A growers' cooperative wants a battery field robot that straddles one vegetable bed and hoes it. Hand weeding now takes most of its members' summer. The robot must find its own way along the rows while one person walks with it. That person must be able to stop it by hand or by radio, whatever the software is doing.

Members lay out their beds at two furrow spacings, and each machine has to suit both. Changing over may be a workshop job, done with hand tools. Repairs will be done in farm workshops with a saw, a pillar drill, a lathe and a welder. A damaged piece should be replaceable without taking the whole machine apart. A tool that hits a stone must not wreck the machine.

It works outdoors in dust, wet soil and rain, and goes between fields on a small trailer.

| Need | Target or limit |
|---|---|
| Production | 30 machines a year |
| Furrow centres | 1.25 m and 1.5 m; furrows 200 mm wide |
| Bed surface | 0 to 100 mm above the furrow floor |
| Crop | two rows 500 mm apart, up to 300 mm tall |
| Hoeing | 20 mm deep; blades span at least 900 mm; at most 200 mm left uncut along each row |
| Draught | 1,200 N at 0.4 m/s, up a 5% slope |
| Carried | 50 kg on the tool frame, 1,500 N on the main frame |
| Running time | 5 h at 0.4 m/s and half the draught |
| Travel speed | at least 3.5 km/h |
| Turning | on the spot within a 3.0 m circle; also sideways |
| Trailer bed | 2.5 m long, 1.7 m wide |
| Mass, unloaded | at most 750 kg |
| Protection | IP54 |

# The design

I start with the loads. My mass estimate is 560 kg, but adding up the pieces gives 644 kg, so I size for the heavier figure. With 50 kg of tools and 1,500 N on the frame, that is about 847 kg, or 8.3 kN. An even share is 2.1 kN a wheel. I leave out suspension, so on rough ground two diagonal wheels can carry nearly everything, 4.15 kN each. I take half of that, 2.1 kN, as the side force at a tyre.

**Turning without tearing up the furrow**

Skid steering would need no steering gear. With 0.7 friction and a 1,620 mm wheelbase, though, the scrubbing moment is 0.7 × 8,310 × 0.81 = 4.7 kN m. Over a 1.24 m track that asks 3.8 kN of each side, three times what the drives give. It can't go sideways either. So each wheel steers ±90° about a vertical axis through the tyre's centre.

Turning a standing tyre 148 mm wide takes about 0.7 × 4,150 × 0.148/√8 = 152 N m in the diagonal case, and half that normally. A 1.27 N m servo on a 100:1 planetary reducer gives 1.27 × 100 × 0.94 = 119 N m rated and 240 N m peak. The reducer must not carry wheel shocks, so the fork hangs on a C45 shaft in two 32010 taper roller bearings, back to back. Their pressure centres are about 52 mm apart. The side force at the ground, 0.8 m below, loads each with up to 33 kN, against a static rating above 80 kN.

**Two furrow spacings**

Telescopic cross tubes would keep the wheels' heading, but they would run at the wheel axes, straight through the space I want for the console. Instead each corner sits on an arm that swings about a vertical M20 bolt, 743 mm from the steering axis. At 0°, 5° and 10° the track is 1,240, 1,370 and 1,498 mm. An M12 index screw fixes each setting, so the track doesn't hang on friction and the steering zero is known.

The arm is a 90 × 60 × 4 mm S355 tube. At the pivot hole, ignoring the welded sleeve, the section modulus is 17,400 mm³. So 4,150 N × 743 mm gives 177 MPa, half of yield. Fatigue at the sleeve's weld is still to be worked out. The side force twists the arm with 2,080 N × 0.995 m = 2.1 kN m. That is 54 MPa in the closed tube; an open channel of the same wall would yield many times over.

The side rails are 120 × 50 × 5 mm channels, easy to weld to. The side force twists its rail with up to the same 2.1 kN m, which would be some 1,180 MPa of shear in the open channel. A 3 mm plate welded in between the cross tubes closes it into a box and brings that to about 75 MPa.

**Driving a wheel inside a narrow fork**

With a worm reducer on the hub, the motor would lie beside the tyre and the reducer would reach at least 74 + 40 + 51 = 165 mm from the tyre's middle, farther over the beds. I put it above the wheel and run a 10B chain down inside the outboard fork arm, which keeps the fork within 139 mm. A 3.2 N m servo gives 3.2 × 40 × 0.72 × 23/12 × 0.97 = 171 N m at the wheel, or 2,440 N from all four. Full draught, 600 N of rolling resistance and 415 N of slope make 2,215 N. The worm wastes over a quarter of the power, which I accept for its compact right angle. Each drive motor has a power-off brake.

The fork arms are 5 mm S355, stepped in toward the hub and edged with welded strips. The inner one unbolts, so the wheel comes off inboard and the chain stays on. Fully steered, a fork sweeps a 325 mm radius and passes at least 96 mm from the battery box.

**Keeping the blades level**

A tool frame hinged on a 500 mm arm would tilt its blades 23° over a 200 mm lift. They should hold within about 2°, so the frame slides on two size 25 profile rails. The full draught acts 615 mm below the carriages' middle and puts 1,200 × 0.615/(2 × 0.17) = 2.2 kN on each of the four, plus 0.3 kN of direct push on the lower two. The hoe weighs 37 kg; with 50 kg of tools the actuator lifts 850 N of its rated 2,000 N, and its screw locks itself.

Six shanks clamp at any free place along a 50 mm square bar. Each hangs on a pivot and an M6 shear bolt that lets go at about 1.1 kN on the blade, well above the 300 N that the largest blade draws; the shank bends only at 2.8 kN.

**Power, stopping and cables**

Two 48 V, 50 Ah packs sit in side boxes outside the crop rows, with the servo drivers. The control electronics fill a console at the end where the operator walks. The stop buttons and the radio stop open a safety relay that drops both motor contactors and the 24 V for brakes and lift, without software. With a button on the console alone, anyone ahead of the robot would depend on the radio stop. So two more, with sealed backs, sit in the end member at the far end, 995 mm up and 680 mm apart. Their heads are some 220 mm behind the tyres' fronts, within an arm's reach. Two antennas 845 mm apart give heading, and a row camera looks ahead. Four cables reach each corner through the arm. The wheel's two are coiled inside the upright, so the coil pays out as the fork steers.

**Making and building thirty**

At this number nothing earns a die or a mould. Sheet and plate are laser-cut, folded where needed and welded; tube is sawn; shafts and housings are turned. Powder coat follows welding, with seats masked. Each steering bracket is reamed together with its arm's upright for four fit bolts, so the two stay a pair.

The frame comes first, then hoe, console and deck. Forks are built on the bench, joined to their steering heads and arms, and pinned to the frame. The side boxes go on last, then cables and steering zero.

**Check against the brief**

- Furrows: met. Tracks of 1,240 and 1,498 mm put each 148 mm tyre at most 5 mm off the 200 mm furrow's centre.
- Bed height and depth: met as drawn, but with only 2 mm in hand on a bed level with the furrow floor. Welding tolerances can exceed that, so the shanks must be lengthened. The edges reach at least 22 mm below wheel level, and lift 171 mm above it.
- Crop height: met. Above the rows the lowest fixed part is at 450 mm, 350 mm over the highest bed. The shank brackets on the hoe's tool bar ride about 380 mm over the bed. Between the rows the camera housing hangs to 400 mm, and the hoe's empty centre post to about 120 mm over the bed.
- Hoeing width: met. The blades span 1,030 mm and leave 166 mm along each row. A 6 mm gap remains between the two middle knives.
- Draught on the slope: to be tested. Rated thrust has 10% in hand if rolling resistance is 600 N, 7% of the loaded weight; softer soil could use that up, and grip is unproven.
- Carried loads: met. 750 N at the end of a rail, 510 mm beyond its pivot plate, adds 10 MPa.
- Running time: to be tested. 4,800 Wh / 930 W = 5.2 h leaves almost no reserve. Packs 4% down with age would miss 5 h, so larger ones are needed. At full draught it is 3.6 h.
- Travel speed: met. 3,000 rpm / 40 × 12/23 on a 560 mm tyre gives 4.1 km/h, against 3.5.
- Turning: met without the bumper, within 2.71 m at the widest track, measured over the tyres before they steer in; to be checked again with it. The wheels can also point sideways.
- Trailer: met at the narrow track, 2,180 × 1,518 mm with wheels straight, which leaves 320 mm of length for the bumper asked for below. Missed at the widest, where the chain cases make it 1,498 + 2 × 139 = 1,776 mm wide. The tyres, 1,646 mm across, still stand on the bed, so I ask the cooperative: may the cases overhang it by 38 mm a side, from 200 mm up?
- Mass: met by the sum of 644 kg; to be weighed.
- IP54: missed as drawn. The open 5 mm weep holes admit the code's 1 mm test wire. They need filtered plugs, then a test.
- Production: the processes suit 30 a year; not costed.
- Farm repair: open. Corners, tines and boxes unbolt, but folded pieces need a press brake; will the cooperative stock spares?
- Finding the rows: to be tested; the model holds no guidance software.

The weak spots are my own trade-offs and stay open. The tyre lugs pass the fork arms by 8 mm, so sticky soil may pack there; a wet trial must show whether the arms need scrapers. Without gauge wheels, hoeing depth follows the furrows, so uneven ones may call for them. The hoe is no wider at the 1.5 m setting. The steering has no brake, so whether the reducers hold the forks after a stop must be worked out. One safety need is missed: before release, the end away from the console needs a bumper that stops the robot on touch, set ahead of the tyres and clear of the crop and the row camera's view. The model that follows doesn't have it. Its shape, switch and give have to be worked out together. From 4.1 km/h, at 0.7 friction, the robot takes at least 1.14² / (2 × 0.7 × 9.81) = 0.094 m to stop, plus what it covers before the brakes bite. Across the tyres at the widest track, the 3.0 m turning circle leaves only √(1,500² − 823²) − 1,079 = 175 mm ahead of them. Changing the track takes only hand tools, but means opening the side boxes.

design.py (build123d, millimetres) builds the pieces and their assembly, and ends with product, the parts list, where each made piece names the folder of its shop programs. Its other words: bodies: what moves as one, the first standing still; joins: how the copies of a body hold; joints: a tree, each at 0 in the pose drawn; stops: copies that meet at the end of a range; couples: gears, screws, belts and cables; rolls: how it runs on the floor; cables: drawn only; order: each copy with the way it comes from, and how far; show: about six seconds of the product at work; along: threaded on before the wire is fixed; digs: goes into the ground; carries: the load of its use; yearly: how many are made in a year; spec: the ratings, loads, sizes and flows of such a product; drives: what moves each axis; tools: tool points with their payload; tolerances: datums, sizes and fits that matter, by piece. Part 1 of 5:

FILE: design.py
"""Field weeding robot: four steered and driven wheels on swing arms, with a lifting hoe under the deck."""

import math
from itertools import pairwise

from build123d import *


X, Y, Z = Vector(1, 0, 0), Vector(0, 1, 0), Vector(0, 0, 1)

# ---------------------------------------------------------------- sizes
TRACK, WHEELBASE, TYRE_R = 1240, 1620, 280
STEER_POSE, STEER_RANGE = 4, 90
TRACK_RANGE = (-1, 10)  # swing of an arm, inward and outward
SKIN, WALL = 1.5, 2  # covers, and enclosures
CLEAR = {3: 3.4, 4: 4.5, 5: 5.5, 6: 6.6, 8: 9, 10: 11, 12: 13.5}
GASKET_T, FOAM_T, SEAL_GAP = 2, 2.5, 1.6  # solid rubber, sponge rubber, and the washers down to which they are squeezed
TOP_FOAM_T = 2.2
LID_FOAM_T, LID_FOAM_W, LID_GAP = 5, 8, 3.2  # the lids' soft sponge band and its spacers

# Frame: x across the bed, y along it, z above the floor
RAIL_X, RAIL_Z, RAIL_H, RAIL_W, RAIL_T = 464, 995, 120, 50, 5
RAIL_Y = (-790, 830)
RAIL_BOTTOM, RAIL_TOP = RAIL_Z - RAIL_H / 2, RAIL_Z + RAIL_H / 2
CROSS, CROSS_T, CROSS_Z, TUBE_T = 60, 4, 965, 3
FRONT_TUBE_Y, LIFT_TUBE_Y = -533, 353
PIVOT_X, PIVOT_Y, PIVOT_T, PIVOT_D = TRACK / 2, 67, 10, 20
PIVOT_PLATE = [(514, -350), (662, -175, 80), (662, 140, 12), (590, 172, 40), (535, 240, 70), (514, 320)]
WEB_T, WEB_OUT = 8, 658
LOCK_R, LOCK_D, LOCK_WASHER = 58, 16, (17, 40, 6)  # lock screw: from the pivot, its thread, its washer
INDEX_T, INDEX_D = 5, 12
INDEX_HOLES = {0: (72, 112), 5: (60, 92), 10: (48, 72)}  # swing of an arm: the hole that lines up there, inboard of the pivot and along the arm
RAIL_PLATE_X, RAIL_PLATE_T = 505, 3
PIVOT_GAP, SHIM_T = RAIL_H - 2 * PIVOT_T, 0.5
STIFFENER_Y = [y + s * (CROSS - CROSS_T) / 2 for y in (FRONT_TUBE_Y, LIFT_TUBE_Y) for s in (-1, 1)]  # behind the cross tubes' walls
BEAM_W, BEAM_H, BEAM_T, BEAM_TOP = 50, 40, 3, 1172
BEAM_KNEE, BEAM_FALL, BEAM_FOOT_Y = 590, 13, 802
FOOT_T, FOOT_PITCH = 6, 76
GNSS_Y, POST_D, POST_H = (-463, 382), 22, 72
POST_THREAD, POST_STUD, POST_NECK, POST_TAP, POST_ACCESS = 15.875, 16, 12.4, 18, 16
CLEAT_Y, CLEAT_Z = (457, 515), 1025

# Corner: origin on the floor under the steering axis, x outboard, y toward the middle of the robot
ARM_W, ARM_H, ARM_T, GUSSET_T, DOUBLER_T = 60, 90, 4, 6, 3
ARM_PIVOT = WHEELBASE / 2 - PIVOT_Y
ARM_Y = (270, ARM_PIVOT + 32)
ARM_CABLE_Y, GROMMET_D = 365, 32
SLEEVE_D, SLEEVE_L, BOSS_L = 32, PIVOT_GAP - SHIM_T, 24
UPRIGHT_HALF, UPRIGHT_T, UPRIGHT_R, UPRIGHT_Y, UPRIGHT_Z = 62, 6, 8, 180, (835, 1093)
UPRIGHT_RIB_T, UPRIGHT_RIB_W = 5, 32
UPRIGHT_RIB_Z = [RAIL_Z + s * (ARM_H - ARM_T) / 2 for s in (-1, 1)]  # behind the arm tube's top and bottom walls
UPRIGHT_BOLT_Y, UPRIGHT_HOLES = 205, (892, 944, 996, 1048)
FLANGE_D, SKIRT_T, SKIRT_Z = 245, 4, 762
FIT_D, FIT_SHANK, FIT_L = 13, 11.5, 32  # DIN 609 M12 fit bolts in holes reamed through cheek and upright together
DISC_Z, DISC_T, SEAT_Z, SEAT_T, SEAT_BORE = 784, 10, 830, 18, 110
SEAT_D, SEAT_FLATS, SEAT_FLOOR, SEAT_SPIGOT, SEAT_HOLE, SEAT_PCD, SEAT_TAP = 146, 120, 7, 3, 75, 95, 12
DISC_TOP, SEAT_TOP = DISC_Z + DISC_T, SEAT_Z + SEAT_T
CHEEK_T, CHEEK_X = 6, UPRIGHT_HALF + SKIN  # a shim fills the gap to the upright
CHEEK_WEB_Y, CHEEK_WEB_H = 82, 70
CHEEK = [(-55, DISC_TOP), (92, DISC_TOP), (92, 812, 30), (160, 866, 20), (228, 866, 8), (228, 1072, 15), (178, 1072, 15), (55, 885, 60), (-55, 822, 10)]
HOUSING_Z, HOUSING_TOP, HOUSING_NOSE, HOUSING_FLANGE, HOUSING_FLANGE_T, HOUSING_PCD = 764, SEAT_Z, 102, 156, 12, 134
TAPER_BORE, TAPER_D, TAPER_W, TAPER_Z = 50, 80, 20, (794, 810)  # 32010 bearings, back to back
JOURNAL_D, CUP_SEAT_D = TAPER_BORE - 0.02, TAPER_D - 0.02  # g6: the shaft only swivels, so it slides through both cones and the locknut sets them; N7
SEAL_BORE, SEAL_D, SEAL_W = 60, 85, 8
SHAFT_FLANGE, SHAFT_FLANGE_T, SHAFT_PCD, SHAFT_PILOT, SHAFT_TOP, SHAFT_THREAD = 112, 14, 88, 40, 843, 48
PLANET_PCD, PLANET_L = 130, 120
STOP_R, STOP_ANGLE, STOP_PIN_D, STOP_PIN_L = 105, 101, 16, 52
KEY_BORE, KEY_W, KEY_H, KEY_DEPTH, KEY_TOP = 25, 8, 7, 4, 15.8  # DIN 6885 on a 25 mm shaft
COVER_HALF, COVER_FLAT, COVER_FRONT, COVER_CORNER, COVER_BACK = 91, 59, -80, -48, 238
COVER_EAVE, COVER_RIDGE, COVER_TOP, COVER_FOOT = 1050, 138, 1156, DISC_TOP + SKIN
COVER_HEM = [(62, COVER_FOOT), (66, 813), (106, 814), (165, 883), (COVER_BACK, 883, 6)]

FORK_T, FORK_X, AXLE_X, JOGGLE = 5, 82, 64, (350, 400)
RIM_T, RIM_W, RIM_OUT, RIM_IN = 3, 22, 128, SKIN + 0.8  # the shroud clears the rim by a washer's thickness
CROWN_Z, CROWN_T, CROWN_HALF, CROWN_BACK, CROWN_TONGUE = 730, 10, 103.5, 116, 124
CROWN_TOP = CROWN_Z + CROWN_T
BAR_T, BAR_X, CROWN_BOLT = 12, 54, (70, 113)  # the bolts stand outside the skirt
BAR_WAIST = [(BAR_X, 97, 6), (FORK_X - 6, 75, 10)]
ARM_TOP = CROWN_Z - BAR_T
RIB_T, RIB_KNEE, RIB_FOOT = 4, 600, 480
SHROUD_X = (104, 139)
SHROUD = [(-150, 740), (117, 740), (117, 802), (294, 802), (294, 572), (45, 200), (-56, 200), (-74, 226), (-74, 460), (-150, 582)]
FORK_FRONT, HOOD_BACK, HOOD_TOP = SHROUD[0][0] + RIM_IN, SHROUD[3][0] - RIM_IN + SKIN, SHROUD[3][1] - RIM_IN + SKIN
HOOD_FRONT, HOOD_INNER, HOOD_BOTTOM = 125, -80, 572
INNER_ARM = [(-FORK_FRONT, ARM_TOP), (-FORK_FRONT, 582), (68, 460), (68, 240), (48, 218)]  # half of its rim
NOSE_HALF, NOSE_TIP, NOSE_BOTTOM, NOSE_BROW, NOSE_CREST = 83, -222, 586, 713, -168
PAN_T, PAN_Z, PAN_HEM, PAN_BOLT_Y, PAN_BOLT_Z = 4, 601, 573, 100, 586
VENT_Y, VENT_Z, CLIP_AT = 88, 676, (52, 700)
WORM_Y, WORM_Z, WORM_CENTRES, WORM_W, WORM_REACH, WORM_PCD = 205, 713, 63, 103, 95, 95  # NMRV063
WORM_SPIGOT, WORM_HOLLOW, WORM_SHAFT_L, WORM_KEY_L, WORM_SPACER_T, WORM_RATIO = 80, 112, 50, 40, 6, 40
WORM_X, WORM_FOOT = FORK_X - WORM_SPACER_T - WORM_W / 2, 102
WORM_COLLAR = WORM_X + WORM_HOLLOW / 2 + 3.5
WORM_KEY_X = WORM_COLLAR + (WORM_SHAFT_L - WORM_KEY_L) / 2
JACK_L, JACK_W, JACK_T, JACK_Y, JACK_Z, JACK_SCREW_L = 44, 30, 10, 165, 598, 30  # chain tensioner
TAKE_UP = (-2, 13)  # travel of the reducer: enough for 2% of wear in the chain
CHAIN_PITCH, ROLLER_D, CHAIN_INSIDE, CHAIN_H, TOOTH_W = 15.875, 10.16, 9.65, 14.7, 9.1  # ISO 606 10B-1
CHAIN_X, TEETH, SPROCKET_HUBS = 111, (12, 23), (42, 90)
CHAIN_SLANT = math.degrees(math.atan2(WORM_Z - TYRE_R, WORM_Y))
UNIT_SQUARE, UNIT_BOLTS, UNIT_FLANGE, UNIT_RING = 95, 70, 14, (2, 36)  # UCF205
AXLE_D, AXLE_PILOT, HUB_SQUARE, HUB_T, WHEEL_PCD, DISH_T = 36, 48, 113, 12, 114.3, 4
AXLE_JOURNAL = KEY_BORE - 0.02  # g6: bearings and sprocket slide on
AXLE_SHOULDER, AXLE_RING_END = (AXLE_X + FORK_T + v for v in UNIT_RING)
SPROCKET_L, BUSH_D = 25, (53.5, 57)  # taper bush 1610
AXLE_END = AXLE_RING_END + SPROCKET_L
LUG_PITCHES = 14
STEER_SERVO = dict(frame=60, length=100, pilot=50, pcd=70, screw=5, shaft=14, reach=30)
DRIVE_SERVO = dict(frame=80, length=215, pilot=70, pcd=90, screw=6, shaft=19, reach=35)
SERVO_FLANGE = 8

# Console
CONSOLE = [(-971, 841), (-971, 943), (-892, 1156), (-564, 1156), (-564, 841)]
(CONSOLE_FRONT, CONSOLE_FLOOR), (_, CREASE_Z), (BROW_Y, CONSOLE_TOP), (CONSOLE_BACK, _) = CONSOLE[:4]
CONSOLE_HALF = RAIL_X - SEAL_GAP  # washers pack it out to the rails
SLOPE = Vector(0, BROW_Y - CONSOLE_FRONT, CONSOLE_TOP - CREASE_Z)
PANEL = Plane((0, CONSOLE_FRONT, CREASE_Z), x_dir=X, z_dir=X.cross(SLOPE))  # y runs up the slope
HUMP_HALF, HUMP_TOP, HUMP_BACK = 221, 1238, -769
HUMP_FRONT = CONSOLE_FRONT + (HUMP_TOP - CREASE_Z) * SLOPE.Y / SLOPE.Z
LIP, LIP_SCREW_X = 32, 446
SILL, DRIP_LIP, DRAIN_D = 16, 24, 5  # the seal's seat along the long seams, the roof's lip over the back wall, weep holes
SCREEN, SCREEN_AT, SCREEN_GLASS, SCREEN_BODY, SCREEN_PITCH = (322, 254), 158, (256, 194), (288, 220), (306, 180)
CONTROL_D, END_STOP_X = 22, 340
CONTROLS = {"Key switch": [(-407, 200)], "Push button": [(-340, 200), (-282, 200), (225, 139)], "Isolator": [(225, 192)],
            "Stop button": [(283, 192)], "Service socket": [(283, 139)], "Data socket": [(222, 86), (285, 86)]}
LIGHT_AT, LIGHT_D, LIGHT_PCD, LENS_Z, LENS_H, LENS_PITCH = (-338, -826), 56, 54, 171, 42, 46
WHIP_AT, STUB_AT = [(-425, -850), (-440, -800)], (340, -818)
GLAND_D, ELBOW_AT, ELBOW_R, BACK_GLAND_AT = 32, (-610, 1105), 28, (120, 1075)
TRAY_Z, TRAY_T, TRAY_Y, TRAY_SIZE = CONSOLE_FLOOR + 14, 3, -735, (820, 300)
TRAY_TOP = TRAY_Z + TRAY_T
TRAY_MIDDLE_X = -5  # the plate's middle standoffs, between the receiver and the converter
UNITS = {"Computer": ([(-290, -725)], (170, 200, 60), 9), "GNSS receiver": ([(-90, -640)], (120, 90, 35), 3), "Radio": ([(-90, -735)], (120, 70, 28), 5),
         "Converter": ([(95, -640)], (150, 90, 42), 3), "Contactor": ([(290, -765), (290, -840)], (80, 60, 70), 3), "Fuse holder": ([(295, -690)], (160, 50, 34), 6),
         "Lift driver": ([(-60, -803)], (80, 44, 28), 2), "Bus bar": ([(290, -630)], (140, 40, 30), 6), "Safety relay": ([(103.75, -725)], (157.5, 45, 60), 9),
         "Terminal block": ([(-200, -858)], (270, 40, 40), 15)}  # places, size, sockets
BOARD_AT, BOARD, BOARD_HOLES, BOARD_T, BOARD_Z = (110, -825), (140, 90), (130, 80), 1.6, TRAY_Z + 10
BOARD_PLUGS = {"supply": (-45, 34), "stop": (-15, 34), "safe": (15, 34), "drivers": (45, 34), "lamps": (-38, -36), "panel": (0, -36), "bus": (38, -36)}

# Deck and side boxes
DECK_HALF, DECK_TOP, DECK_BOTTOM = 380, 1040, 705
DECK_FRONT, DECK_BACK = FRONT_TUBE_Y + CROSS / 2, LIFT_TUBE_Y + CROSS / 2 + SKIN
FLAP_X, FLAP_Y, FLAP_END = 152, 147, (381, 1000)
DECK_CABLE_AT = (200, 1020)
HOOD_CAM_HALF, HOOD_CAM_Y, HOOD_CAM_TOP = 36, (325, 440), 1104
ROW_CAMERA_TILT = 45  # it sees the ground from 0.9 to 2.9 m, under the end member
HOOD_CAM_CABLE, HOOD_CAM_GROMMET = (0, HOOD_CAM_Y[0], 1078), 14
CAM_HALF, CAM_FRONT, CAM_BOTTOM, CAM_PITCH, CAM_Z = 82, 193, 400, 96, 476
CAM_BACK, CAM_BACK_T = LIFT_TUBE_Y - CROSS / 2, 3
BOX_TOP = RAIL_BOTTOM - SEAL_GAP
BOX = [(-386, BOX_TOP), (386, BOX_TOP), (386, 667), (228, 535), (-228, 535), (-386, 667)]
BOX_END, BOX_FLOOR, BOX_OUT, BOX_LIP = BOX[1][0], BOX[3][1], 660, 32
LID_SCREWS = [(0, 916), (0, 554), *((s * y, z) for y, z in ((335, 916), (367, 692), (243, 572)) for s in (-1, 1))]
BOX_GLAND_X, BOX_GLAND_Z = (520, 612), 900
BATTERY, BATTERY_EARS, BATTERY_FEET, BATTERY_SLIDE = (150, 400, 220), (150, 772), (120, 212), 16
DRIVER, DRIVER_SOCKETS, DRIVER_AT = (180, 100, 40), 9, (150, 872)
GUARD, GUARD_SOCKETS, GUARD_Z = (90, 44, 28), 5, 840

LIFT_STROKE, HOE_POSE = 200, 55  # the hoe's heights below are those at mid-stroke; it stands so much higher
LIFT_RANGE = (-LIFT_STROKE / 2 - HOE_POSE, LIFT_STROKE / 2 - HOE_POSE)
COLUMN, COLUMN_T, COLUMN_X, COLUMN_BOTTOM = 50, 5, 308, 450
GUIDE_W, GUIDE_H, GUIDE_L, GUIDE_Z, GUIDE_PITCH, GUIDE_SCREW_SEAT = 23, 22, 460, 690, 60, 13  # size 25 profile rail
CARRIAGE, CARRIAGE_TOP, CARRIAGE_HOLES, CARRIAGE_TAP, CARRIAGE_Z = (48, 84), 40, 35, 8, (605, 775)
GUIDE_X = COLUMN_X - COLUMN / 2
SLIDER_T, SLIDER_X = 10, GUIDE_X - CARRIAGE_TOP
HOE_BAR, HOE_BAR_Y, HOE_BAR_Z = 50, LIFT_TUBE_Y, 690
CENTRE_POST_T, CENTRE_POST_L, CENTRE_POST_PITCH = 8, 335, 30
TOOL_BAR, TOOL_BAR_T, TOOL_BAR_HALF, TOOL_BAR_Y, TOOL_BAR_Z = 50, 4, 450, 430, 540
SLIDER = [(321, 808, 8), (385, 808, 8), (385, 580, 12), (470, 580, 8), (470, 500, 8), (380, 500, 20), (321, 565, 20)]
CARRIER_W, CARRIER_H, CARRIER_T, CARRIER_L, CARRIER_BOLT, CARRIER_PIVOT = 50, 75, 8, 130, (30, 32), 48
STRAP_W, STRAP_T = 36, 10
SHANK_T, SHANK_W, SHANK_PIVOT_D, SHEAR_D, SHEAR_R = 12, 40, 12.2, 6.2, 50
SHANK_Y, SHANK_TOP = TOOL_BAR_Y - TOOL_BAR / 2 - CARRIER_PIVOT, TOOL_BAR_Z + 22
KNIFE_X, NARROW_X, SWEEP_X = 160, 365, 445
SWEEP_T, SWEEP_PITCH, SWEEP_BEVEL, SWEEP_LAND, SWEEP_TAP, SUNK_D = 5, 40, 25, 0.5, 14, 13.44
BLADE_Z, BLADE_TILT = 75, 2  # on a raised bed; at the foot of the stroke the edges lie 22 to 29 mm under the wheels' level
SWEEP = [(0, 110), (-70, -10), (-58, -22, 3), (-18, 8, 5), (-18, -22, 5), (18, -22, 5), (18, 8, 5), (58, -22, 3), (70, -10)]
NARROW_SWEEP = [(0, 95), (-25, 45), (-25, -16, 5), (25, -16, 5), (25, 45)]
KNIFE = [(14, 92), (-157, -28), (-157, -77, 3), (-70, -16, 20), (14, -16, 5)]
SWEEP_SEAT, KNIFE_SEAT = (Location((0, y, BLADE_Z), (-BLADE_TILT, 0, 0)) for y in (95, -20))
RAM_X, RAM_Y, RAM_PINS, RAM_EYES, LUG_T = 190, 425, (615, 1025), (25, 46), 6


# ---------------------------------------------------------------- ways of drawing
def at(point, axis=Z, across=None):
    """A place whose z runs along axis."""
    axis = Vector(axis).normalized()
    return Location(Plane(point, x_dir=across or (X if abs(axis.X) < 1e-6 else Z.cross(axis)), z_dir=axis))


def circle_of(pcd, count=4, start=45):
    return [(pcd / 2 * math.cos(a), pcd / 2 * math.sin(a)) for a in (math.radians(start + 360 * k / count) for k in range(count))]


def four(across, along):
    return [(a * across / 2, b * along / 2) for a in (-1, 1) for b in (-1, 1)]


def inset(points, by):
    """The polygon with every edge moved inward: by one distance, or by one for each edge."""
    p = [complex(*q[:2]) for q in points]
    by = by if isinstance(by, list) else [by] * len(p)
    left = 1j if sum((a.conjugate() * b).imag for a, b in zip(p, p[1:] + p[:1])) > 0 else -1j
    normals = [left * (b - a) / abs(b - a) for a, b in zip(p, p[1:] + p[:1])]
    moved = []
    for k, q in enumerate(p):
        m, n = normals[k - 1], normals[k]
        turn = (m.conjugate() * n).imag
        q += n * by[k] if abs(turn) < 1e-6 else 1j * (by[k] * m - by[k - 1] * n) / turn
        moved.append((q.real, q.imag, *points[k][2:]))
    return moved


def outline(points, plane=Plane.XY):
    """A flat face through the points; a third number rounds that corner."""
    face = Face(Wire.make_polygon([q[:2] for q in points]))
    for q in points:
        if len(q) > 2:
            face = face.fillet_2d(q[2], [min(face.vertices(), key=lambda v: (v.center() - Vector(*q[:2])).length)])
    return plane * (face if face.normal_at().Z > 0 else -face)


def side_plate(points, t):
    """A plate of (y, z) points, half to each side of x = 0."""
    extrude(outline(points, Plane.YZ), t / 2, both=True)


def turned(points, mode=Mode.ADD):
    """A body of (radius, z) points about the z axis."""
    revolve(outline(points, Plane.XZ), Axis.Z, mode=mode)


def rod(d, z0, z1, spots=((0, 0),), mode=Mode.ADD):
    with Locations(*[(x, y, (z0 + z1) / 2) for x, y in spots]):
        Cylinder(d / 2, abs(z1 - z0), mode=mode)


def block(x, y, z, mode=Mode.ADD):
    """A box from its three pairs of limits."""
    with Locations(tuple(sum(v) / 2 for v in (x, y, z))):
        Box(*(abs(v[1] - v[0]) for v in (x, y, z)), mode=mode)


def holes(d, places, reach=12):
    """Holes along the places' z, through whatever lies within reach of them."""
    with Locations(*places):
        Cylinder(d / 2, 2 * reach, mode=Mode.SUBTRACT)


def blind(d, depth, places, pitch):
    """Tapped blind holes below the places: the thread, then the tap drill three pitches on."""
    with Locations(*places):
        for across, deep in ((d, depth), (d - pitch, depth + 3 * pitch)):
            Cylinder(across / 2, deep, align=(Align.CENTER, Align.CENTER, Align.MAX), mode=Mode.SUBTRACT)


def slots(width, travel, places, reach=12):
    """Slots along the places' x."""
    with BuildSketch(*places) as slot:
        SlotCenterToCenter(travel, width)
    extrude(slot.sketch, reach, both=True, mode=Mode.SUBTRACT)


def box_tube(w, h, wall, ends, plane):
    """Hollow section, w along the plane's x and h along its y, between two distances along its z."""
    with BuildSketch(plane.offset(ends[0])) as section:
        RectangleRounded(w, h, 2 * wall)
        RectangleRounded(w - 2 * wall, h - 2 * wall, wall, mode=Mode.SUBTRACT)
    extrude(section.sketch, ends[1] - ends[0])


ALONG_X, ALONG_Y = Plane.YZ, Plane((0, 0, 0), x_dir=Z, z_dir=Y)


def common_run(edge, other):
    """The stretch of the first edge that the second lies along, or None."""
    (a, b), way = edge, (edge[1] - edge[0]).normalized()
    if any((q - a).cross(way).length > 0.01 for q in other):
        return None
    lo, hi = sorted((q - a).dot(way) for q in other)
    lo, hi = max(lo, 0), min(hi, (b - a).length)
    return (lo, hi) if hi - lo > 1 else None


def folded(t, metal, *panels, r=None, relief=0):
    """Folded sheet from the flat panels of one of its skins; the metal lies toward `metal` from the first.
    Each later panel is bent, with inner radius r, from the first one that it meets, and stops short of any other."""
    r = r or t
    corners = [[(Vector(*q[:3]), q[3:]) for q in panel] for panel in panels]
    edges = lambda k: [(a[0], b[0]) for a, b in zip(corners[k], corners[k][1:] + corners[k][:1])]
    normal = lambda k: sum((a.cross(b) for a, b in edges(k)), Vector()).normalized()
    meets = lambda k: [(j, m, n) for j in range(k) for m, e in enumerate(edges(j)) for n, f in enumerate(edges(k)) if common_run(e, f)]
    if normal(0).dot(Vector(metal)) > 0:
        corners[0].reverse()
    back, bends = [[0] * len(panel) for panel in panels], []
    for k in range(1, len(panels)):
        j, m, n = meets(k)[0]
        if (edges(j)[m][1] - edges(j)[m][0]).dot(edges(k)[n][1] - edges(k)[n][0]) > 0:
            corners[k].reverse()
        (j, m, n), *seams = meets(k)
        way, angle = (edges(j)[m][1] - edges(j)[m][0]).normalized(), normal(j).get_angle(normal(k))
        convex = normal(j).cross(normal(k)).dot(way) > 0
        back[j][m] = back[k][n] = (r + t * convex) * math.tan(math.radians(angle / 2))
        bends.append((j, m, k, n, way, angle, convex))
        for i, _, seam in seams:
            back[k][seam] = t * normal(i).cross(normal(k)).length + 0.5
    solids, trimmed = [], []
    for k, panel in enumerate(corners):
        plane = Plane(panel[0][0], z_dir=normal(k))
        flat = inset([(*tuple(plane.to_local_coords(q))[:2], *radius) for q, radius in panel], back[k])
        trimmed.append([plane.from_local_coords(q[:2]) for q in flat] * 2)
        solids.append(Solid.extrude(outline(flat, plane), normal(k) * -t))
    for j, m, k, n, way, angle, convex in bends:
        start = trimmed[j][m]
        ends = sorted((q - start).dot(way) for q in (*trimmed[j][m:m + 2], *trimmed[k][n:n + 2]))
        a, b = start + way * (ends[1] + relief), start + way * (ends[2] - relief)
        root = Face(Wire.make_polygon([a, b, b - normal(j) * t, a - normal(j) * t]))
        solids.append(Solid.revolve(root, angle, Axis(a - normal(j) * (r + t), way) if convex else Axis(a + normal(j) * r, -way)))
    add(solids)


def band(path, near, far):
    """Panels of a strip along a path of (y, z) points; its edges are x values, or functions of z that turn at the joggle."""
    near, far = (f if callable(f) else lambda z, x=f: x for f in (near, far))
    panels = []
    for (y0, z0), (y1, z1) in pairwise(path):
        turns = sorted((z - z0) / (z1 - z0) for z in JOGGLE if min(z0, z1) < z < max(z0, z1))
        run = [(y0 + (y1 - y0) * f, z0 + (z1 - z0) * f) for f in (0, *turns, 1)]
        panels.append([(near(z), y, z) for y, z in run] + [(far(z), y, z) for y, z in run[::-1]])
    return panels


def on_edge(points, k, share, x):
    """A place on edge k of a clockwise (y, z) outline, facing out."""
    a, b = Vector(x, *points[k][:2]), Vector(x, *points[(k + 1) % len(points)][:2])
    return at(a + (b - a) * share, X.cross(b - a))


def opposite(part, plane=Plane.YZ):
    """The other hand of a piece."""
    with BuildPart() as p:
        add(part)
        mirror(about=plane, mode=Mode.REPLACE)
    return p.part


def fork_x(z):
    """The wheel-side face of a fork arm."""
    return AXLE_X + (FORK_X - AXLE_X) * min(max((z - JOGGLE[0]) / (JOGGLE[1] - JOGGLE[0]), 0), 1)


def joggled(points):
    """A fork arm's plate from its (y, z) outline, stepped toward the hub."""
    def between(z0, z1):
        kept = []
        for a, b in zip(points, points[1:] + points[:1]):
            kept += [a] * (z0 < a[1] < z1)
            crossed = sorted(((z - a[1]) / (b[1] - a[1]), z) for z in (z0, z1) if (a[1] - z) * (b[1] - z) < 0)
            kept += [(a[0] + (b[0] - a[0]) * f, z) for f, z in crossed]
        return kept
    step = between(*JOGGLE)
    step = inset(step, [0 if a[1] == b[1] else 3 * (abs(a[0] - b[0]) > 1) for a, b in zip(step, step[1:] + step[:1])])
    folded(FORK_T, X, *[[(fork_x(q[1]), *q) for q in panel] for panel in (between(JOGGLE[1], 2000), step, between(0, JOGGLE[0]))], r=2 * FORK_T)


# ---------------------------------------------------------------- where the screws are: under the head, z pointing out
CONSOLE_BOLTS = [at((RAIL_X + RAIL_T, y, RAIL_Z), X) for y in (-755, -610)]
RAIL_CLEATS = [at((RAIL_X + RAIL_T, y, CLEAT_Z), X) for y in CLEAT_Y]
BOX_RAIL_SCREWS, BOX_PLATE_SCREWS = ([at((x, s * y, BOX_TOP - WALL), -Z) for s in (-1, 1)] for x, y in ((492, 280), (640, 20)))
FRONT_FOOT_SCREWS = [at((s * FOOT_PITCH / 2, FRONT_TUBE_Y, CROSS_Z + CROSS / 2 + FOOT_T)) for s in (-1, 1)]
END_FOOT_SCREWS = [at((s * FOOT_PITCH / 2, BEAM_FOOT_Y, RAIL_TOP + FOOT_T)) for s in (-1, 1)]
END_STOPS = [at((s * END_STOP_X, RAIL_Y[1], RAIL_Z), Y) for s in (-1, 1)]  # stop buttons for whoever is ahead of the robot
DECK_FRONT_SCREWS = [at((x, DECK_FRONT + SKIN, CROSS_Z), Y) for x in (-300, 300)]
DECK_BACK_SCREWS = [at((x, DECK_BACK, CROSS_Z), Y) for x in (-240, 100)]
CAM_BACK_SCREWS = [at((s * 98, CAM_BACK - CAM_BACK_T, CROSS_Z), -Y) for s in (-1, 1)]
CAMERA_SCREWS = [at((x, CAM_FRONT, CAM_Z + z), -Y) for x, z in four(CAM_PITCH, CAM_PITCH)]
ROW_HOOD_SCREWS = [at((s * 18, HOOD_CAM_Y[0] - 14, DECK_TOP + WALL)) for s in (-1, 1)]
ROW_CAMERA_SCREWS = [at((s * HOOD_CAM_HALF, y, 1084), X * s) for s in (-1, 1) for y in (372, 412)]
CONSOLE_SCREWS = [place for x in (-LIP_SCREW_X, LIP_SCREW_X) for place in (at((x, CONSOLE_FRONT, 864), -Y), PANEL.location * Pos(x, 27),
                                                                            at((x, -868, CONSOLE_TOP)), at((x, -588, CONSOLE_TOP)))]
DRIP_SCREWS = [at((x, CONSOLE_BACK + SEAL_GAP + WALL, CONSOLE_TOP - 15), Y) for x in (-160, 160)]
SCREEN_SCREWS = [PANEL.location * at((x, SCREEN_AT + y, -WALL), -Z) for x, y in four(*SCREEN_PITCH)]
LIGHT_SCREWS = circle_of(LIGHT_PCD, 3, 90)
TRAY_SCREWS = [(x, TRAY_Y + y) for x, y in four(TRAY_SIZE[0] - 30, TRAY_SIZE[1] - 30)]
TRAY_SCREWS += [(TRAY_MIDDLE_X, y) for _, y in TRAY_SCREWS[:2]]
UNIT_SCREWS = [(x + s * (size[0] / 2 + 8), y) for spots, size, _ in UNITS.values() for x, y in spots for s in (-1, 1)]
BOARD_SCREWS = [(BOARD_AT[0] + x, BOARD_AT[1] + y) for x, y in four(*BOARD_HOLES)]
BATTERY_STUDS = [at((RAIL_X, s * BATTERY_EARS[0], BATTERY_EARS[1]), X) for s in (-1, 1)]
BATTERY_STUDS += [Pos(RAIL_X + WALL + BATTERY_FEET[0], s * BATTERY_FEET[1], BOX_FLOOR) for s in (-1, 1)]
DRIVER_STUDS = [at((RAIL_X, s * DRIVER_AT[0] + e * (DRIVER[0] / 2 + 8), DRIVER_AT[1]), X) for s in (-1, 1) for e in (-1, 1)]
DRIVER_STUDS += [at((RAIL_X, 0, GUARD_Z + e * (GUARD[0] / 2 + 8)), X) for e in (-1, 1)]
GUIDE_HOLES = [GUIDE_PITCH * (k - 3.5) for k in range(8)]
SLIDER_HOLES = [(LIFT_TUBE_Y + u, z + v) for z in CARRIAGE_Z for u, v in four(CARRIAGE_HOLES, CARRIAGE_HOLES)]
CARRIER_BOLTS = [at((CARRIER_BOLT[0], CARRIER_T, s * CARRIER_BOLT[1]), Y) for s in (-1, 1)]
SEAT_SCREWS = circle_of(SEAT_PCD, 8, 22.5)
COVER_SCREWS = [(s * x, y) for s in (-1, 1) for x, y in ((22, -100), (102, 42))]
STOP_SCREWS = [(s * STOP_R * math.sin(math.radians(STOP_ANGLE)), -STOP_R * math.cos(math.radians(STOP_ANGLE))) for s in (-1, 1)]
CROWN_SCREWS = four(2 * CROWN_BOLT[0], 2 * CROWN_BOLT[1])
PAN_BOLTS = [at((FORK_X + FORK_T, s * PAN_BOLT_Y, PAN_BOLT_Z), X) for s in (-1, 1)]
UNIT_HOLES = [at((AXLE_X, y, TYRE_R + z), -X) for y, z in four(UNIT_BOLTS, UNIT_BOLTS)]
WORM_SCREWS = [at((FORK_X + FORK_T, WORM_Y + y, WORM_Z + z), X) for y, z in circle_of(WORM_PCD)]
NOSE_SCREWS = [at((s * 95, FORK_FRONT - SKIN, z), -Y) for s in (-1, 1) for z in (602, 708)]
HOOD_SCREWS = [at((95, HOOD_BACK, 600), Y), at((95, HOOD_BACK, 770), Y), at((95, 215, HOOD_TOP))]
SHROUD_WALL_X = (SHROUD_X[0] + SHROUD_X[1] - SKIN) / 2
SHROUD_SCREWS = [on_edge(SHROUD, k, share, SHROUD_WALL_X) for k, share in ((4, 0.08), (5, 0.72), (8, 0.75))]


# ---------------------------------------------------------------- frame
def channel(ends, plane):
    h, w, t = RAIL_H / 2, RAIL_W, RAIL_T
    extrude(outline([(-h, 0), (h, 0), (h, w), (h - t, w), (h - t, t), (t - h, t), (t - h, w), (-h, w)], plane.offset(ends[0])), ends[1] - ends[0])


RAIL_PLACE = Pos(RAIL_X, 0, RAIL_Z)
END_PLACE = Location((0, RAIL_Y[1], RAIL_Z), (90, 0, 0))
FRONT_TUBE_PLACE, LIFT_TUBE_PLACE = Pos(0, FRONT_TUBE_Y, CROSS_Z), Pos(0, LIFT_TUBE_Y, CROSS_Z)


def seen_from(place, places):
    return [place.inverse() * p for p in places]


def make_right_rail():
    with BuildPart() as p:
        channel(RAIL_Y, ALONG_Y)
        holes(CLEAR[8], seen_from(RAIL_PLACE, CONSOLE_BOLTS))
        holes(CLEAR[6], seen_from(RAIL_PLACE, RAIL_CLEATS))
        holes(RIVET_NUT[8][0], seen_from(RAIL_PLACE, BOX_RAIL_SCREWS))
    return p.part


def make_left_rail():
    return opposite(make_right_rail(), Plane.XY)


def make_rail_stiffener():
    """It carries a cross tube's moment from the rail's web into its flanges."""
    web, edge, h = RAIL_X + RAIL_T, RAIL_X + RAIL_W - 3, RAIL_H / 2 - RAIL_T - 0.2
    with BuildPart() as p:
        extrude(outline([(web, 8 - h), (web + 8, -h), (edge, -h), (edge, h), (web + 8, h), (web, h - 8)], Plane.XZ), WEB_T / 2, both=True)
    return p.part


RAIL_PLATE_Y = (STIFFENER_Y[1] + WEB_T / 2 + 0.5, STIFFENER_Y[2] - WEB_T / 2 - 0.5)


def make_rail_plate():
    """It closes the channel into a box between the cross tubes, where side forces at the tyres twist it."""
    h = RAIL_H / 2 - RAIL_T - 0.1
    with BuildPart() as p:
        block((-RAIL_PLATE_T / 2, RAIL_PLATE_T / 2), RAIL_PLATE_Y, (-h, h))
    return p.part


def make_end_member():
    with BuildPart() as p:
        channel((-RAIL_X, RAIL_X), ALONG_X)
        holes(CLEAR[8], seen_from(END_PLACE, END_FOOT_SCREWS))
        holes(CONTROL_D + 0.3, seen_from(END_PLACE, END_STOPS))
    return p.part


def make_front_tube():
    with BuildPart() as p:
        box_tube(CROSS, CROSS, CROSS_T, (-RAIL_X, RAIL_X), ALONG_X)
        holes(RIVET_NUT[8][0], seen_from(FRONT_TUBE_PLACE, FRONT_FOOT_SCREWS))
        holes(RIVET_NUT[6][0], seen_from(FRONT_TUBE_PLACE, DECK_FRONT_SCREWS))
    return p.part


def make_lift_tube():
    with BuildPart() as p:
        box_tube(CROSS, CROSS, CROSS_T, (-RAIL_X, RAIL_X), ALONG_X)
        holes(RIVET_NUT[6][0], seen_from(LIFT_TUBE_PLACE, DECK_BACK_SCREWS + CAM_BACK_SCREWS))
    return p.part


def pivot_plate():
    extrude(outline(PIVOT_PLATE), PIVOT_T / 2, both=True)
    holes(PIVOT_D + 0.3, [Pos(PIVOT_X, s * PIVOT_Y) for s in (-1, 1)])


def make_upper_pivot_plate():
    with BuildPart() as p:
        pivot_plate()
    return p.part


def make_lower_pivot_plate():
    """The ends of its two curved slots stop the arms' lock screws; each arm's index screw has a tapped hole for each track."""
    with BuildPart() as p:
        pivot_plate()
        for s in (-1, 1):
            ends = [(PIVOT_X + LOCK_R * math.sin(a), s * (PIVOT_Y + LOCK_R * math.cos(a))) for a in map(math.radians, (TRACK_RANGE[0], sum(TRACK_RANGE) / 2, TRACK_RANGE[1]))]
            with BuildSketch():
                SlotArc(Edge.make_three_point_arc(*ends), LOCK_D + 0.4)
            extrude(amount=PIVOT_T, both=True, mode=Mode.SUBTRACT)
            for swing, (inward, along) in INDEX_HOLES.items():
                spot = Vector(-inward, along).rotate(Axis.Z, -swing)
                holes(INDEX_D, [Pos(PIVOT_X + spot.X, s * (PIVOT_Y + spot.Y))])
        holes(8, [Pos(q.position.X, q.position.Y) for q in BOX_PLATE_SCREWS])
    return p.part


def make_pivot_web():
    with BuildPart() as p:
        extrude(outline([(RAIL_X + RAIL_W, -PIVOT_GAP / 2), (WEB_OUT, -PIVOT_GAP / 2), (WEB_OUT, PIVOT_GAP / 2), (RAIL_X + RAIL_W, PIVOT_GAP / 2)], Plane.XZ), WEB_T / 2, both=True)
    return p.part


def make_lift_column():
    with BuildPart() as p:
        box_tube(COLUMN, COLUMN, COLUMN_T, (0, RAIL_BOTTOM - COLUMN_BOTTOM), Plane.XY)
        holes(6, [at((-COLUMN / 2, 0, GUIDE_Z + z - COLUMN_BOTTOM), X) for z in GUIDE_HOLES])
    return p.part


def make_upper_lug():
    """Each pair of lugs is welded on a gauge 0.5 wider than the actuator's eye, and drawn in by its bolt"""
    root = LIFT_TUBE_Y + CROSS / 2 - RAM_Y
    with BuildPart() as p:
        side_plate([(root, -82), (-10, -82, 10), (45, -20, 15), (45, 36, 6), (root, 36, 30)], LUG_T)
        holes(10.3, [at((0, 0, 0), X)])
    return p.part


# ---------------------------------------------------------------- antenna beam
BEAM_Z = BEAM_TOP - BEAM_H / 2
BEAM_KNEE_PLACE = Location((0, BEAM_KNEE, BEAM_Z), (-BEAM_FALL, 0, 0))
BEAM_START = FRONT_TUBE_Y - BEAM_H / 2 - 6 - BEAM_KNEE
BEAM_TAIL = (BEAM_FOOT_Y + BEAM_H / 2 + 6 - BEAM_KNEE) / math.cos(math.radians(BEAM_FALL))
FRONT_LEG_L = BEAM_TOP - BEAM_H - (CROSS_Z + CROSS / 2 + FOOT_T)
END_LEG_L = BEAM_Z - (BEAM_FOOT_Y - BEAM_KNEE) * math.tan(math.radians(BEAM_FALL)) - BEAM_H / 2 / math.cos(math.radians(BEAM_FALL)) - RAIL_TOP - FOOT_T


def mitre(point, normal):
    """Saws off what lies beyond the point."""
    split(bisect_by=Plane(point, z_dir=normal), keep=Keep.BOTTOM)


def make_antenna_beam():
    with BuildPart() as p:
        box_tube(BEAM_H, BEAM_W, BEAM_T, (BEAM_START, BEAM_H), ALONG_Y)
        mitre((0, 0, 0), Y.rotate(Axis.X, -BEAM_FALL / 2))
        for d, side in ((CLEAR[8], 1), (POST_ACCESS, -1)):
            holes(d, [Pos(0, y - BEAM_KNEE, side * BEAM_H / 2) for y in GNSS_Y])
    return p.part


def make_beam_tail():
    with BuildPart() as p:
        box_tube(BEAM_H, BEAM_W, BEAM_T, (-BEAM_H, BEAM_TAIL + BEAM_H), ALONG_Y)
        mitre((0, 0, 0), -Y.rotate(Axis.X, BEAM_FALL / 2))
        mitre((0, BEAM_TAIL, 0), Y.rotate(Axis.X, BEAM_FALL))
    return p.part


def make_front_leg():
    with BuildPart() as p:
        box_tube(BEAM_H, BEAM_H, BEAM_T, (0, FRONT_LEG_L), Plane.XY)
    return p.part


def make_end_leg():
    with BuildPart() as p:
        box_tube(BEAM_H, BEAM_H, BEAM_T, (0, END_LEG_L + BEAM_H), Plane.XY)
        mitre((0, 0, END_LEG_L), Z.rotate(Axis.X, -BEAM_FALL))
    return p.part


def make_front_foot():
    with BuildPart() as p:
        with BuildSketch():
            RectangleRounded(FOOT_PITCH + 28, 52, 6)
            with GridLocations(FOOT_PITCH, 1, 2, 1):
                Circle(CLEAR[8] / 2, mode=Mode.SUBTRACT)
            Circle(4, mode=Mode.SUBTRACT)
        extrude(amount=FOOT_T)
    return p.part


def make_end_foot():
    """Its slots take up the welded beam's length; its tail is a bare bracket ahead of the frame."""
    half, tail, reach = FOOT_PITCH / 2 + 14, BEAM_W / 2, 180
    with BuildPart() as p:
        folded(FOOT_T, -Z, [(-half, -26, FOOT_T, 6), (half, -26, FOOT_T, 6), (half, 28, FOOT_T, 6), (tail, 50, FOOT_T, 10), (tail, reach, FOOT_T),
                            (-tail, reach, FOOT_T), (-tail, 50, FOOT_T, 10), (-half, 28, FOOT_T, 6)],
               [(-tail, reach, FOOT_T), (tail, reach, FOOT_T), (tail, reach + 30, -40, 6), (-tail, reach + 30, -40, 6)], r=8)
        slots(CLEAR[8], 8, [at((s * FOOT_PITCH / 2, 0, 0), Z, Y) for s in (-1, 1)])
        holes(8, [Pos(0, 0)])
    return p.part


def make_antenna_post():
    """The stud is the surveyor's 5/8-11 UNC thread."""
    r, stud, top = POST_D / 2, POST_THREAD / 2, POST_H + POST_STUD
    with BuildPart() as p:
        turned([(0, 0), (r - 0.5, 0), (r, 0.5), (r, POST_H), (POST_NECK / 2, POST_H), (POST_NECK / 2, POST_H + 4), (stud, POST_H + 4), (stud, top - 1.5), (stud - 1.5, top), (0, top)])
        blind(8, POST_TAP, [at((0, 0, 0), -Z)], 1.25)
    return p.part


# ---------------------------------------------------------------- swing arm
def make_arm_tube():
    """Origin on the pivot."""
    with BuildPart() as p:
        box_tube(ARM_H, ARM_W, ARM_T, [y - ARM_PIVOT for y in ARM_Y], ALONG_Y)
        holes(SLEEVE_D, [Pos(0, 0)], ARM_H)
        holes(GROMMET_D, [Pos(0, ARM_CABLE_Y - ARM_PIVOT)], ARM_H)
        holes(SLEEVE_D, [Pos(0, -LOCK_R, -ARM_H / 2)])
    return p.part


def spacer(bore, length):
    r = SLEEVE_D / 2 - 0.1
    turned([(bore / 2, 0), (r - 0.5, 0), (r, 0.5), (r, length - 0.5), (r - 0.5, length), (bore / 2, length)])


def make_pivot_sleeve():
    with BuildPart() as p:
        spacer(PIVOT_D + 0.25, SLEEVE_L)
    return p.part


def make_lock_boss():
    with BuildPart() as p:
        spacer(LOCK_D, BOSS_L)
    return p.part


def make_index_plate():
    """Welded under the arm. A screw through one of its holes sets the track to 1240, 1370 or 1498 mm, and so fixes the steering zero."""
    with BuildPart() as p:
        side_plate([(84, 20, 3), (84, -28, 4), (56, -36, 4), (56, -58, 6), (106, -90, 10), (130, -82, 10), (130, 20, 3)], INDEX_T)
        holes(INDEX_D + 0.2, [at((0, along, -inward), X) for inward, along in INDEX_HOLES.values()])
    return p.part


def make_upright():
    """The steering head bolts to the top and bottom holes; the two between are spare."""
    h, (z0, z1) = UPRIGHT_HALF, UPRIGHT_Z
    with BuildPart() as p:
        folded(UPRIGHT_T, -Y, [(-h, ARM_Y[0], z0), (h, ARM_Y[0], z0), (h, ARM_Y[0], z1), (-h, ARM_Y[0], z1)],
               *[[(x, ARM_Y[0], z0), (x, ARM_Y[0], z1), (x, UPRIGHT_Y, z1, 12), (x, UPRIGHT_Y, z0, 25)] for x in (-h, h)], r=UPRIGHT_R)
        for d, heights in ((FIT_D, UPRIGHT_HOLES[::3]), (CLEAR[12], UPRIGHT_HOLES[1:3])):
            holes(d, [at((0, UPRIGHT_BOLT_Y, z), X) for z in heights], 2 * h)
    return p.part


def make_upright_rib():
    """Welded across the inside of the upright, it carries the arm tube's bending into the upright's flanges. Its corners clear the bends"""
    h, w, snipe = UPRIGHT_HALF - UPRIGHT_T - 0.2, UPRIGHT_RIB_W, UPRIGHT_R
    with BuildPart() as p:
        extrude(outline([(-h, -w), (h, -w), (h, -snipe), (h - snipe, 0), (snipe - h, 0), (-h, -snipe)]), UPRIGHT_RIB_T / 2, both=True)
    return p.part


def make_arm_gusset():
    with BuildPart() as p:
        side_plate([(0, 0), (72, 0), (72, -8), (10, -110), (0, -110)], GUSSET_T)
        extrude(outline([(18, -16, 4), (48, -16, 4), (18, -65, 4)], Plane.YZ), 6, both=True, mode=Mode.SUBTRACT)
    return p.part


def make_arm_doubler():
    with BuildPart() as p:
        with BuildSketch(Plane.YZ):
            SlotOverall(80, 30)
        extrude(amount=DOUBLER_T / 2, both=True)
    return p.part


# ---------------------------------------------------------------- steering head
def make_steering_disc():
    with BuildPart() as p:
        with BuildSketch():
            Circle(FLANGE_D / 2 - SKIRT_T - 0.15)
            Circle(SEAT_BORE / 2, mode=Mode.SUBTRACT)
        extrude(amount=DISC_T)
        for d, spots in ((10, circle_of(HOUSING_PCD)), (8, STOP_SCREWS), (4, COVER_SCREWS)):
            holes(d, [Pos(*q) for q in spots])
    return p.part


def make_steering_skirt():
    with BuildPart() as p:
        with BuildSketch():
            Circle(FLANGE_D / 2)
            Circle(FLANGE_D / 2 - SKIRT_T, mode=Mode.SUBTRACT)
        extrude(amount=DISC_TOP - SKIRT_Z)
    return p.part


def make_steering_cheek():
    with BuildPart() as p:
        side_plate(CHEEK, CHEEK_T)
        holes(FIT_D, [at((0, UPRIGHT_BOLT_Y, z), X) for z in UPRIGHT_HOLES[::3]])
    return p.part


def make_cheek_web():
    with BuildPart() as p:
        extrude(outline([(-CHEEK_X, 8), (8 - CHEEK_X, 0), (CHEEK_X - 8, 0), (CHEEK_X, 8), (CHEEK_X, CHEEK_WEB_H), (-CHEEK_X, CHEEK_WEB_H)], Plane.XZ), CHEEK_T / 2, both=True)
    return p.part


def make_cheek_shim():
    """Cut in 1, 1.5 and 2 mm, and chosen to fill the gap between the welded cheek and the upright"""
    y0, y1, z0, z1 = UPRIGHT_BOLT_Y - 20, UPRIGHT_BOLT_Y + 20, UPRIGHT_HOLES[0] - 18, UPRIGHT_HOLES[-1] + 18
    with BuildPart() as p:
        side_plate([(y0, z0, 6), (y1, z0, 6), (y1, z1, 6), (y0, z1, 6)], SKIN)
        holes(CLEAR[12], [at((0, UPRIGHT_BOLT_Y, z), X) for z in UPRIGHT_HOLES[::3]])
    return p.part


SEAT_SPIGOT_R = TAPER_D / 2 - 0.03
SEAT_OUTSIDE = [(SEAT_SPIGOT_R - 0.5, -SEAT_SPIGOT), (SEAT_SPIGOT_R, 0.5 - SEAT_SPIGOT), (SEAT_SPIGOT_R, 0), (SEAT_D / 2 - 1, 0), (SEAT_D / 2, 1), (SEAT_D / 2, SEAT_T - 1), (SEAT_D / 2 - 1, SEAT_T)]
SEAT_INSIDE = [(SEAT_BORE / 2 + 0.6, SEAT_T), (SEAT_BORE / 2, SEAT_T - 0.6), (SEAT_BORE / 2, SEAT_FLOOR), (SEAT_HOLE / 2, SEAT_FLOOR), (SEAT_HOLE / 2, -SEAT_SPIGOT)]

def make_reducer_seat():
    """Its spigot enters the housing's bearing bore and its recess takes the reducer's 110 mm pilot, so no weld lies between the two shafts."""
    with BuildPart() as p:
        turned(SEAT_OUTSIDE + SEAT_INSIDE)
        block((-SEAT_FLATS / 2, SEAT_FLATS / 2), (-SEAT_D, SEAT_D), (-SEAT_T, 2 * SEAT_T), Mode.INTERSECT)
        holes(CLEAR[6], [Pos(*q) for q in SEAT_SCREWS])
        holes(8, [Pos(*q) for q in circle_of(PLANET_PCD)], 2 * SEAT_T)
    return p.part


HOUSING_L, HOUSING_SHOULDER, HOUSING_D = HOUSING_TOP - HOUSING_Z, DISC_Z - HOUSING_Z, SEAT_BORE - 0.1
HOUSING_STEP = HOUSING_SHOULDER - HOUSING_FLANGE_T
HOUSING_OUTSIDE = [(HOUSING_NOSE / 2 - 1, 0), (HOUSING_NOSE / 2, 1), (HOUSING_NOSE / 2, HOUSING_STEP), (HOUSING_FLANGE / 2 - 1, HOUSING_STEP), (HOUSING_FLANGE / 2, HOUSING_STEP + 1),
                   (HOUSING_FLANGE / 2, HOUSING_SHOULDER), (HOUSING_D / 2, HOUSING_SHOULDER), (HOUSING_D / 2, HOUSING_L - 1), (HOUSING_D / 2 - 1, HOUSING_L)]
HOUSING_INSIDE = [(SEAL_D / 2 + 1, 0), (SEAL_D / 2, 1), (SEAL_D / 2, SEAL_W), (CUP_SEAT_D / 2 + 0.5, SEAL_W), (CUP_SEAT_D / 2, SEAL_W + 0.5), (CUP_SEAT_D / 2, TAPER_Z[0] - HOUSING_Z), (36, TAPER_Z[0] - HOUSING_Z),
                  (36, TAPER_Z[1] - HOUSING_Z), (CUP_SEAT_D / 2, TAPER_Z[1] - HOUSING_Z), (CUP_SEAT_D / 2, HOUSING_L - 1), (CUP_SEAT_D / 2 + 1, HOUSING_L)]


def make_bearing_housing():
    with BuildPart() as p:
        turned(HOUSING_OUTSIDE + HOUSING_INSIDE[::-1])
        holes(CLEAR[10], [Pos(*q) for q in circle_of(HOUSING_PCD)], HOUSING_L)
        blind(6, SEAT_TAP, [Pos(*q, HOUSING_L) for q in SEAT_SCREWS], 1)
    return p.part


SHAFT_L, SHAFT_SHOULDER, SHAFT_SEAT, SHAFT_RELIEF = SHAFT_TOP - CROWN_TOP, TAPER_Z[0] - TAPER_W - CROWN_TOP, TAPER_Z[1] + TAPER_W - 2 - CROWN_TOP, 55
SHAFT_OUTSIDE = [(SHAFT_PILOT / 2 - 0.8, -6), (SHAFT_PILOT / 2, -5.2), (SHAFT_PILOT / 2, 0), (SHAFT_FLANGE / 2, 0), (SHAFT_FLANGE / 2, SHAFT_FLANGE_T - 1), (SHAFT_FLANGE / 2 - 1, SHAFT_FLANGE_T),
                 (SEAL_BORE / 2, SHAFT_FLANGE_T), (SEAL_BORE / 2, SHAFT_SHOULDER - 2), (SEAL_BORE / 2 - 0.8, SHAFT_SHOULDER), (JOURNAL_D / 2, SHAFT_SHOULDER), (JOURNAL_D / 2, SHAFT_SEAT - 1),
                 (SHAFT_THREAD / 2, SHAFT_SEAT), (SHAFT_THREAD / 2 - 1.2, SHAFT_SEAT), (SHAFT_THREAD / 2 - 1.2, SHAFT_SEAT + 3), (SHAFT_THREAD / 2, SHAFT_SEAT + 3), (SHAFT_THREAD / 2, SHAFT_L - 1), (SHAFT_THREAD / 2 - 1, SHAFT_L)]
SHAFT_INSIDE = [(16.5, -6), (16.5, SHAFT_RELIEF), (KEY_BORE / 2, SHAFT_RELIEF), (KEY_BORE / 2, SHAFT_L - 0.6), (KEY_BORE / 2 + 0.6, SHAFT_L)]


def keyway(z0, z1):
    block((-KEY_W / 2, KEY_W / 2), (0, KEY_TOP), (z0, z1), Mode.SUBTRACT)


def make_steering_shaft():
    """The reducer's 25 mm keyed shaft enters its top; the thread is M48 x 1.5."""
    with BuildPart() as p:
        turned(SHAFT_OUTSIDE + SHAFT_INSIDE[::-1])
        keyway(SHAFT_RELIEF, SHAFT_L)
        holes(10, [Pos(*q) for q in circle_of(SHAFT_PCD, 6, 0)], SHAFT_FLANGE_T + 1)
    return p.part


def cover_roof(y):
    return COVER_EAVE + (COVER_TOP - COVER_EAVE) * (y - COVER_FRONT) / (COVER_RIDGE - COVER_FRONT)


def make_cover_front():
    h, f, y0, y1, z1 = COVER_HALF, COVER_FLAT, COVER_FRONT, COVER_CORNER, cover_roof(COVER_CORNER)
    with BuildPart() as p:
        folded(SKIN, Y, [(-f, y0, COVER_FOOT), (f, y0, COVER_FOOT), (f, y0, COVER_EAVE), (-f, y0, COVER_EAVE)],
               [(-f, y0, COVER_EAVE), (f, y0, COVER_EAVE), (h, y1, z1), (h, COVER_RIDGE, COVER_TOP), (-h, COVER_RIDGE, COVER_TOP), (-h, y1, z1)],
               [(-h, COVER_RIDGE, COVER_TOP), (h, COVER_RIDGE, COVER_TOP), (h, COVER_BACK, COVER_TOP), (-h, COVER_BACK, COVER_TOP)],
               *[[(s * f, y0, COVER_FOOT), (s * h, y1, COVER_FOOT), (s * h, y1, z1), (s * f, y0, COVER_EAVE)] for s in (-1, 1)])
    return p.part


def make_cover_side():
    points = [(COVER_CORNER, COVER_FOOT), *COVER_HEM, (COVER_BACK, COVER_TOP), (COVER_RIDGE, COVER_TOP), (COVER_CORNER, cover_roof(COVER_CORNER))]
    with BuildPart() as p:
        side_plate(inset(points, [0] * 6 + [SKIN, SKIN + 0.05, 1.1]), SKIN)
    return p.part


def make_cover_foot():
    h, f, y0, y1 = COVER_HALF, COVER_FLAT, COVER_FRONT, COVER_CORNER
    with BuildPart() as p:
        with BuildSketch():
            Circle(FLANGE_D / 2)
            add(outline(inset([(-f, y0), (f, y0), (h, y1), (h, FLANGE_D), (-h, FLANGE_D), (-h, y1)], SKIN + 3)), mode=Mode.SUBTRACT)
            with Locations((0, 78)):
                Rectangle(FLANGE_D, FLANGE_D, align=(Align.CENTER, Align.MIN), mode=Mode.SUBTRACT)
            with Locations(*COVER_SCREWS):
                Circle(CLEAR[4] / 2, mode=Mode.SUBTRACT)
        extrude(amount=SKIN)
    return p.part


# ---------------------------------------------------------------- fork
RIM_LINE = inset(SHROUD, RIM_IN)
RIM_SPLIT = (0, RIM_LINE[5][1])


def make_fork_crown():
    h = CROWN_HALF
    with BuildPart() as p:
        half = [(h, FORK_FRONT, 2), (h, CROWN_BACK, 2), (FORK_X - 1, CROWN_BACK, 2), (FORK_X - 1, CROWN_TONGUE, 2)]
        extrude(outline(half + [(-x, y, r) for x, y, r in half[::-1]]), CROWN_T)
        holes(SHAFT_PILOT + 0.3, [Pos(0, 0)])
        holes(CLEAR[10], [Pos(*q) for q in circle_of(SHAFT_PCD, 6, 0) + CROWN_SCREWS])
        holes(STOP_PIN_D + 0.3, [Pos(0, -STOP_R)])
    return p.part


def make_stop_pin():
    """It meets a screw head under the steering disc 3 degrees past each end of the steering range."""
    with BuildPart() as p:
        rod(STOP_PIN_D, 0, STOP_PIN_L)
    return p.part


def make_jack_lug():
    """Its screw lifts the reducer to tension the chain, and then carries the chain's pull."""
    with BuildPart() as p:
        Box(JACK_L, JACK_W, JACK_T)
        holes(8, [Pos(0, 0)])
    return p.part


def fork_bar(points):
    """A bar that lies flat on a fork arm, from its (x, y) outline on the fork; it is waisted between its two bolts."""
    side = math.copysign(1, points[-1][1])
    waist = [(x, side * y, r) for x, y, r in BAR_WAIST] + [(x, -side * y, r) for x, y, r in BAR_WAIST[::-1]]
    side_plate([(-y, x, *r) for x, y, *r in points + waist], BAR_T)
    holes(10, [at((0, s * CROWN_BOLT[1], CROWN_BOLT[0]), X) for s in (-1, 1)])


def make_top_bar():
    """Welded onto the inner arm and both its rims."""
    half = [(BAR_X, CROWN_TONGUE, 4), (FORK_X - 1, CROWN_TONGUE, 2), (FORK_X - 1, -FORK_FRONT), (FORK_X + RIM_W, -FORK_FRONT)]
    with BuildPart() as p:
        fork_bar(half + [(x, -y, *r) for x, y, *r in half[::-1]])
    return p.part


def make_outer_bar():
    """Welded onto the outer arm, its deep rims and its rib, which together carry most of a side force."""
    back = RIM_LINE[1][0]
    with BuildPart() as p:
        fork_bar([(BAR_X, FORK_FRONT, 4), (RIM_OUT, FORK_FRONT), (RIM_OUT, back), (FORK_X - 1, back), (FORK_X - 1, CROWN_TONGUE), (BAR_X, CROWN_TONGUE, 4)])
    return p.part


def make_arm_rib():
    root = FORK_X + FORK_T
    with BuildPart() as p:
        side_plate([(-root, ARM_TOP - 6), (-root - 6, ARM_TOP), (-RIM_OUT, ARM_TOP), (-RIM_OUT, RIB_KNEE, 40), (-root - 8, RIB_FOOT, 4), (-root, RIB_FOOT)], RIB_T)
    return p.part


def make_reducer_spacer():
    """It takes up the reducer's spigot, so that a flat face slides on the arm."""
    with BuildPart() as p:
        with BuildSketch():
            Circle(58)
            Circle(WORM_SPIGOT / 2 + 0.2, mode=Mode.SUBTRACT)
            with Locations(*circle_of(WORM_PCD)):
                Circle(CLEAR[8] / 2, mode=Mode.SUBTRACT)
        extrude(amount=WORM_SPACER_T)
    return p.part


def fork_arm_holes():
    holes(CLEAR[8], PAN_BOLTS)
    holes(CLEAR[10], UNIT_HOLES)
    holes(AXLE_D + 6, [at((AXLE_X, 0, TYRE_R), X)])


def make_inner_arm():
    points = [*INNER_ARM, *[(-y, z) for y, z in INNER_ARM[::-1]]]
    points = inset(points, [RIM_T + 0.1] * 9 + [0])
    with BuildPart() as p:
        joggled([(*q, 4) if k in (1, 3, 4, 5, 6, 8) else q for k, q in enumerate(points)])
        fork_arm_holes()
        slots(8, 26, [at((FORK_X, s * VENT_Y, VENT_Z), X, Z) for s in (-1, 1)])
        holes(CLEAR[6], [at((FORK_X, *CLIP_AT), X)])
    return p.part


def inner_rim(side):
    path = [(side * y, z) for y, z in (*INNER_ARM, (0.2, INNER_ARM[-1][1]))]
    folded(RIM_T, Y * -side, *band(path, fork_x, lambda z: fork_x(z) + RIM_W))
    holes(CLINCH[5][0], [at((q.position.X, path[0][0], q.position.Z), Y) for q in NOSE_SCREWS[2:]])


def make_inner_rim_a():
    with BuildPart() as p:
        inner_rim(-1)
    return p.part
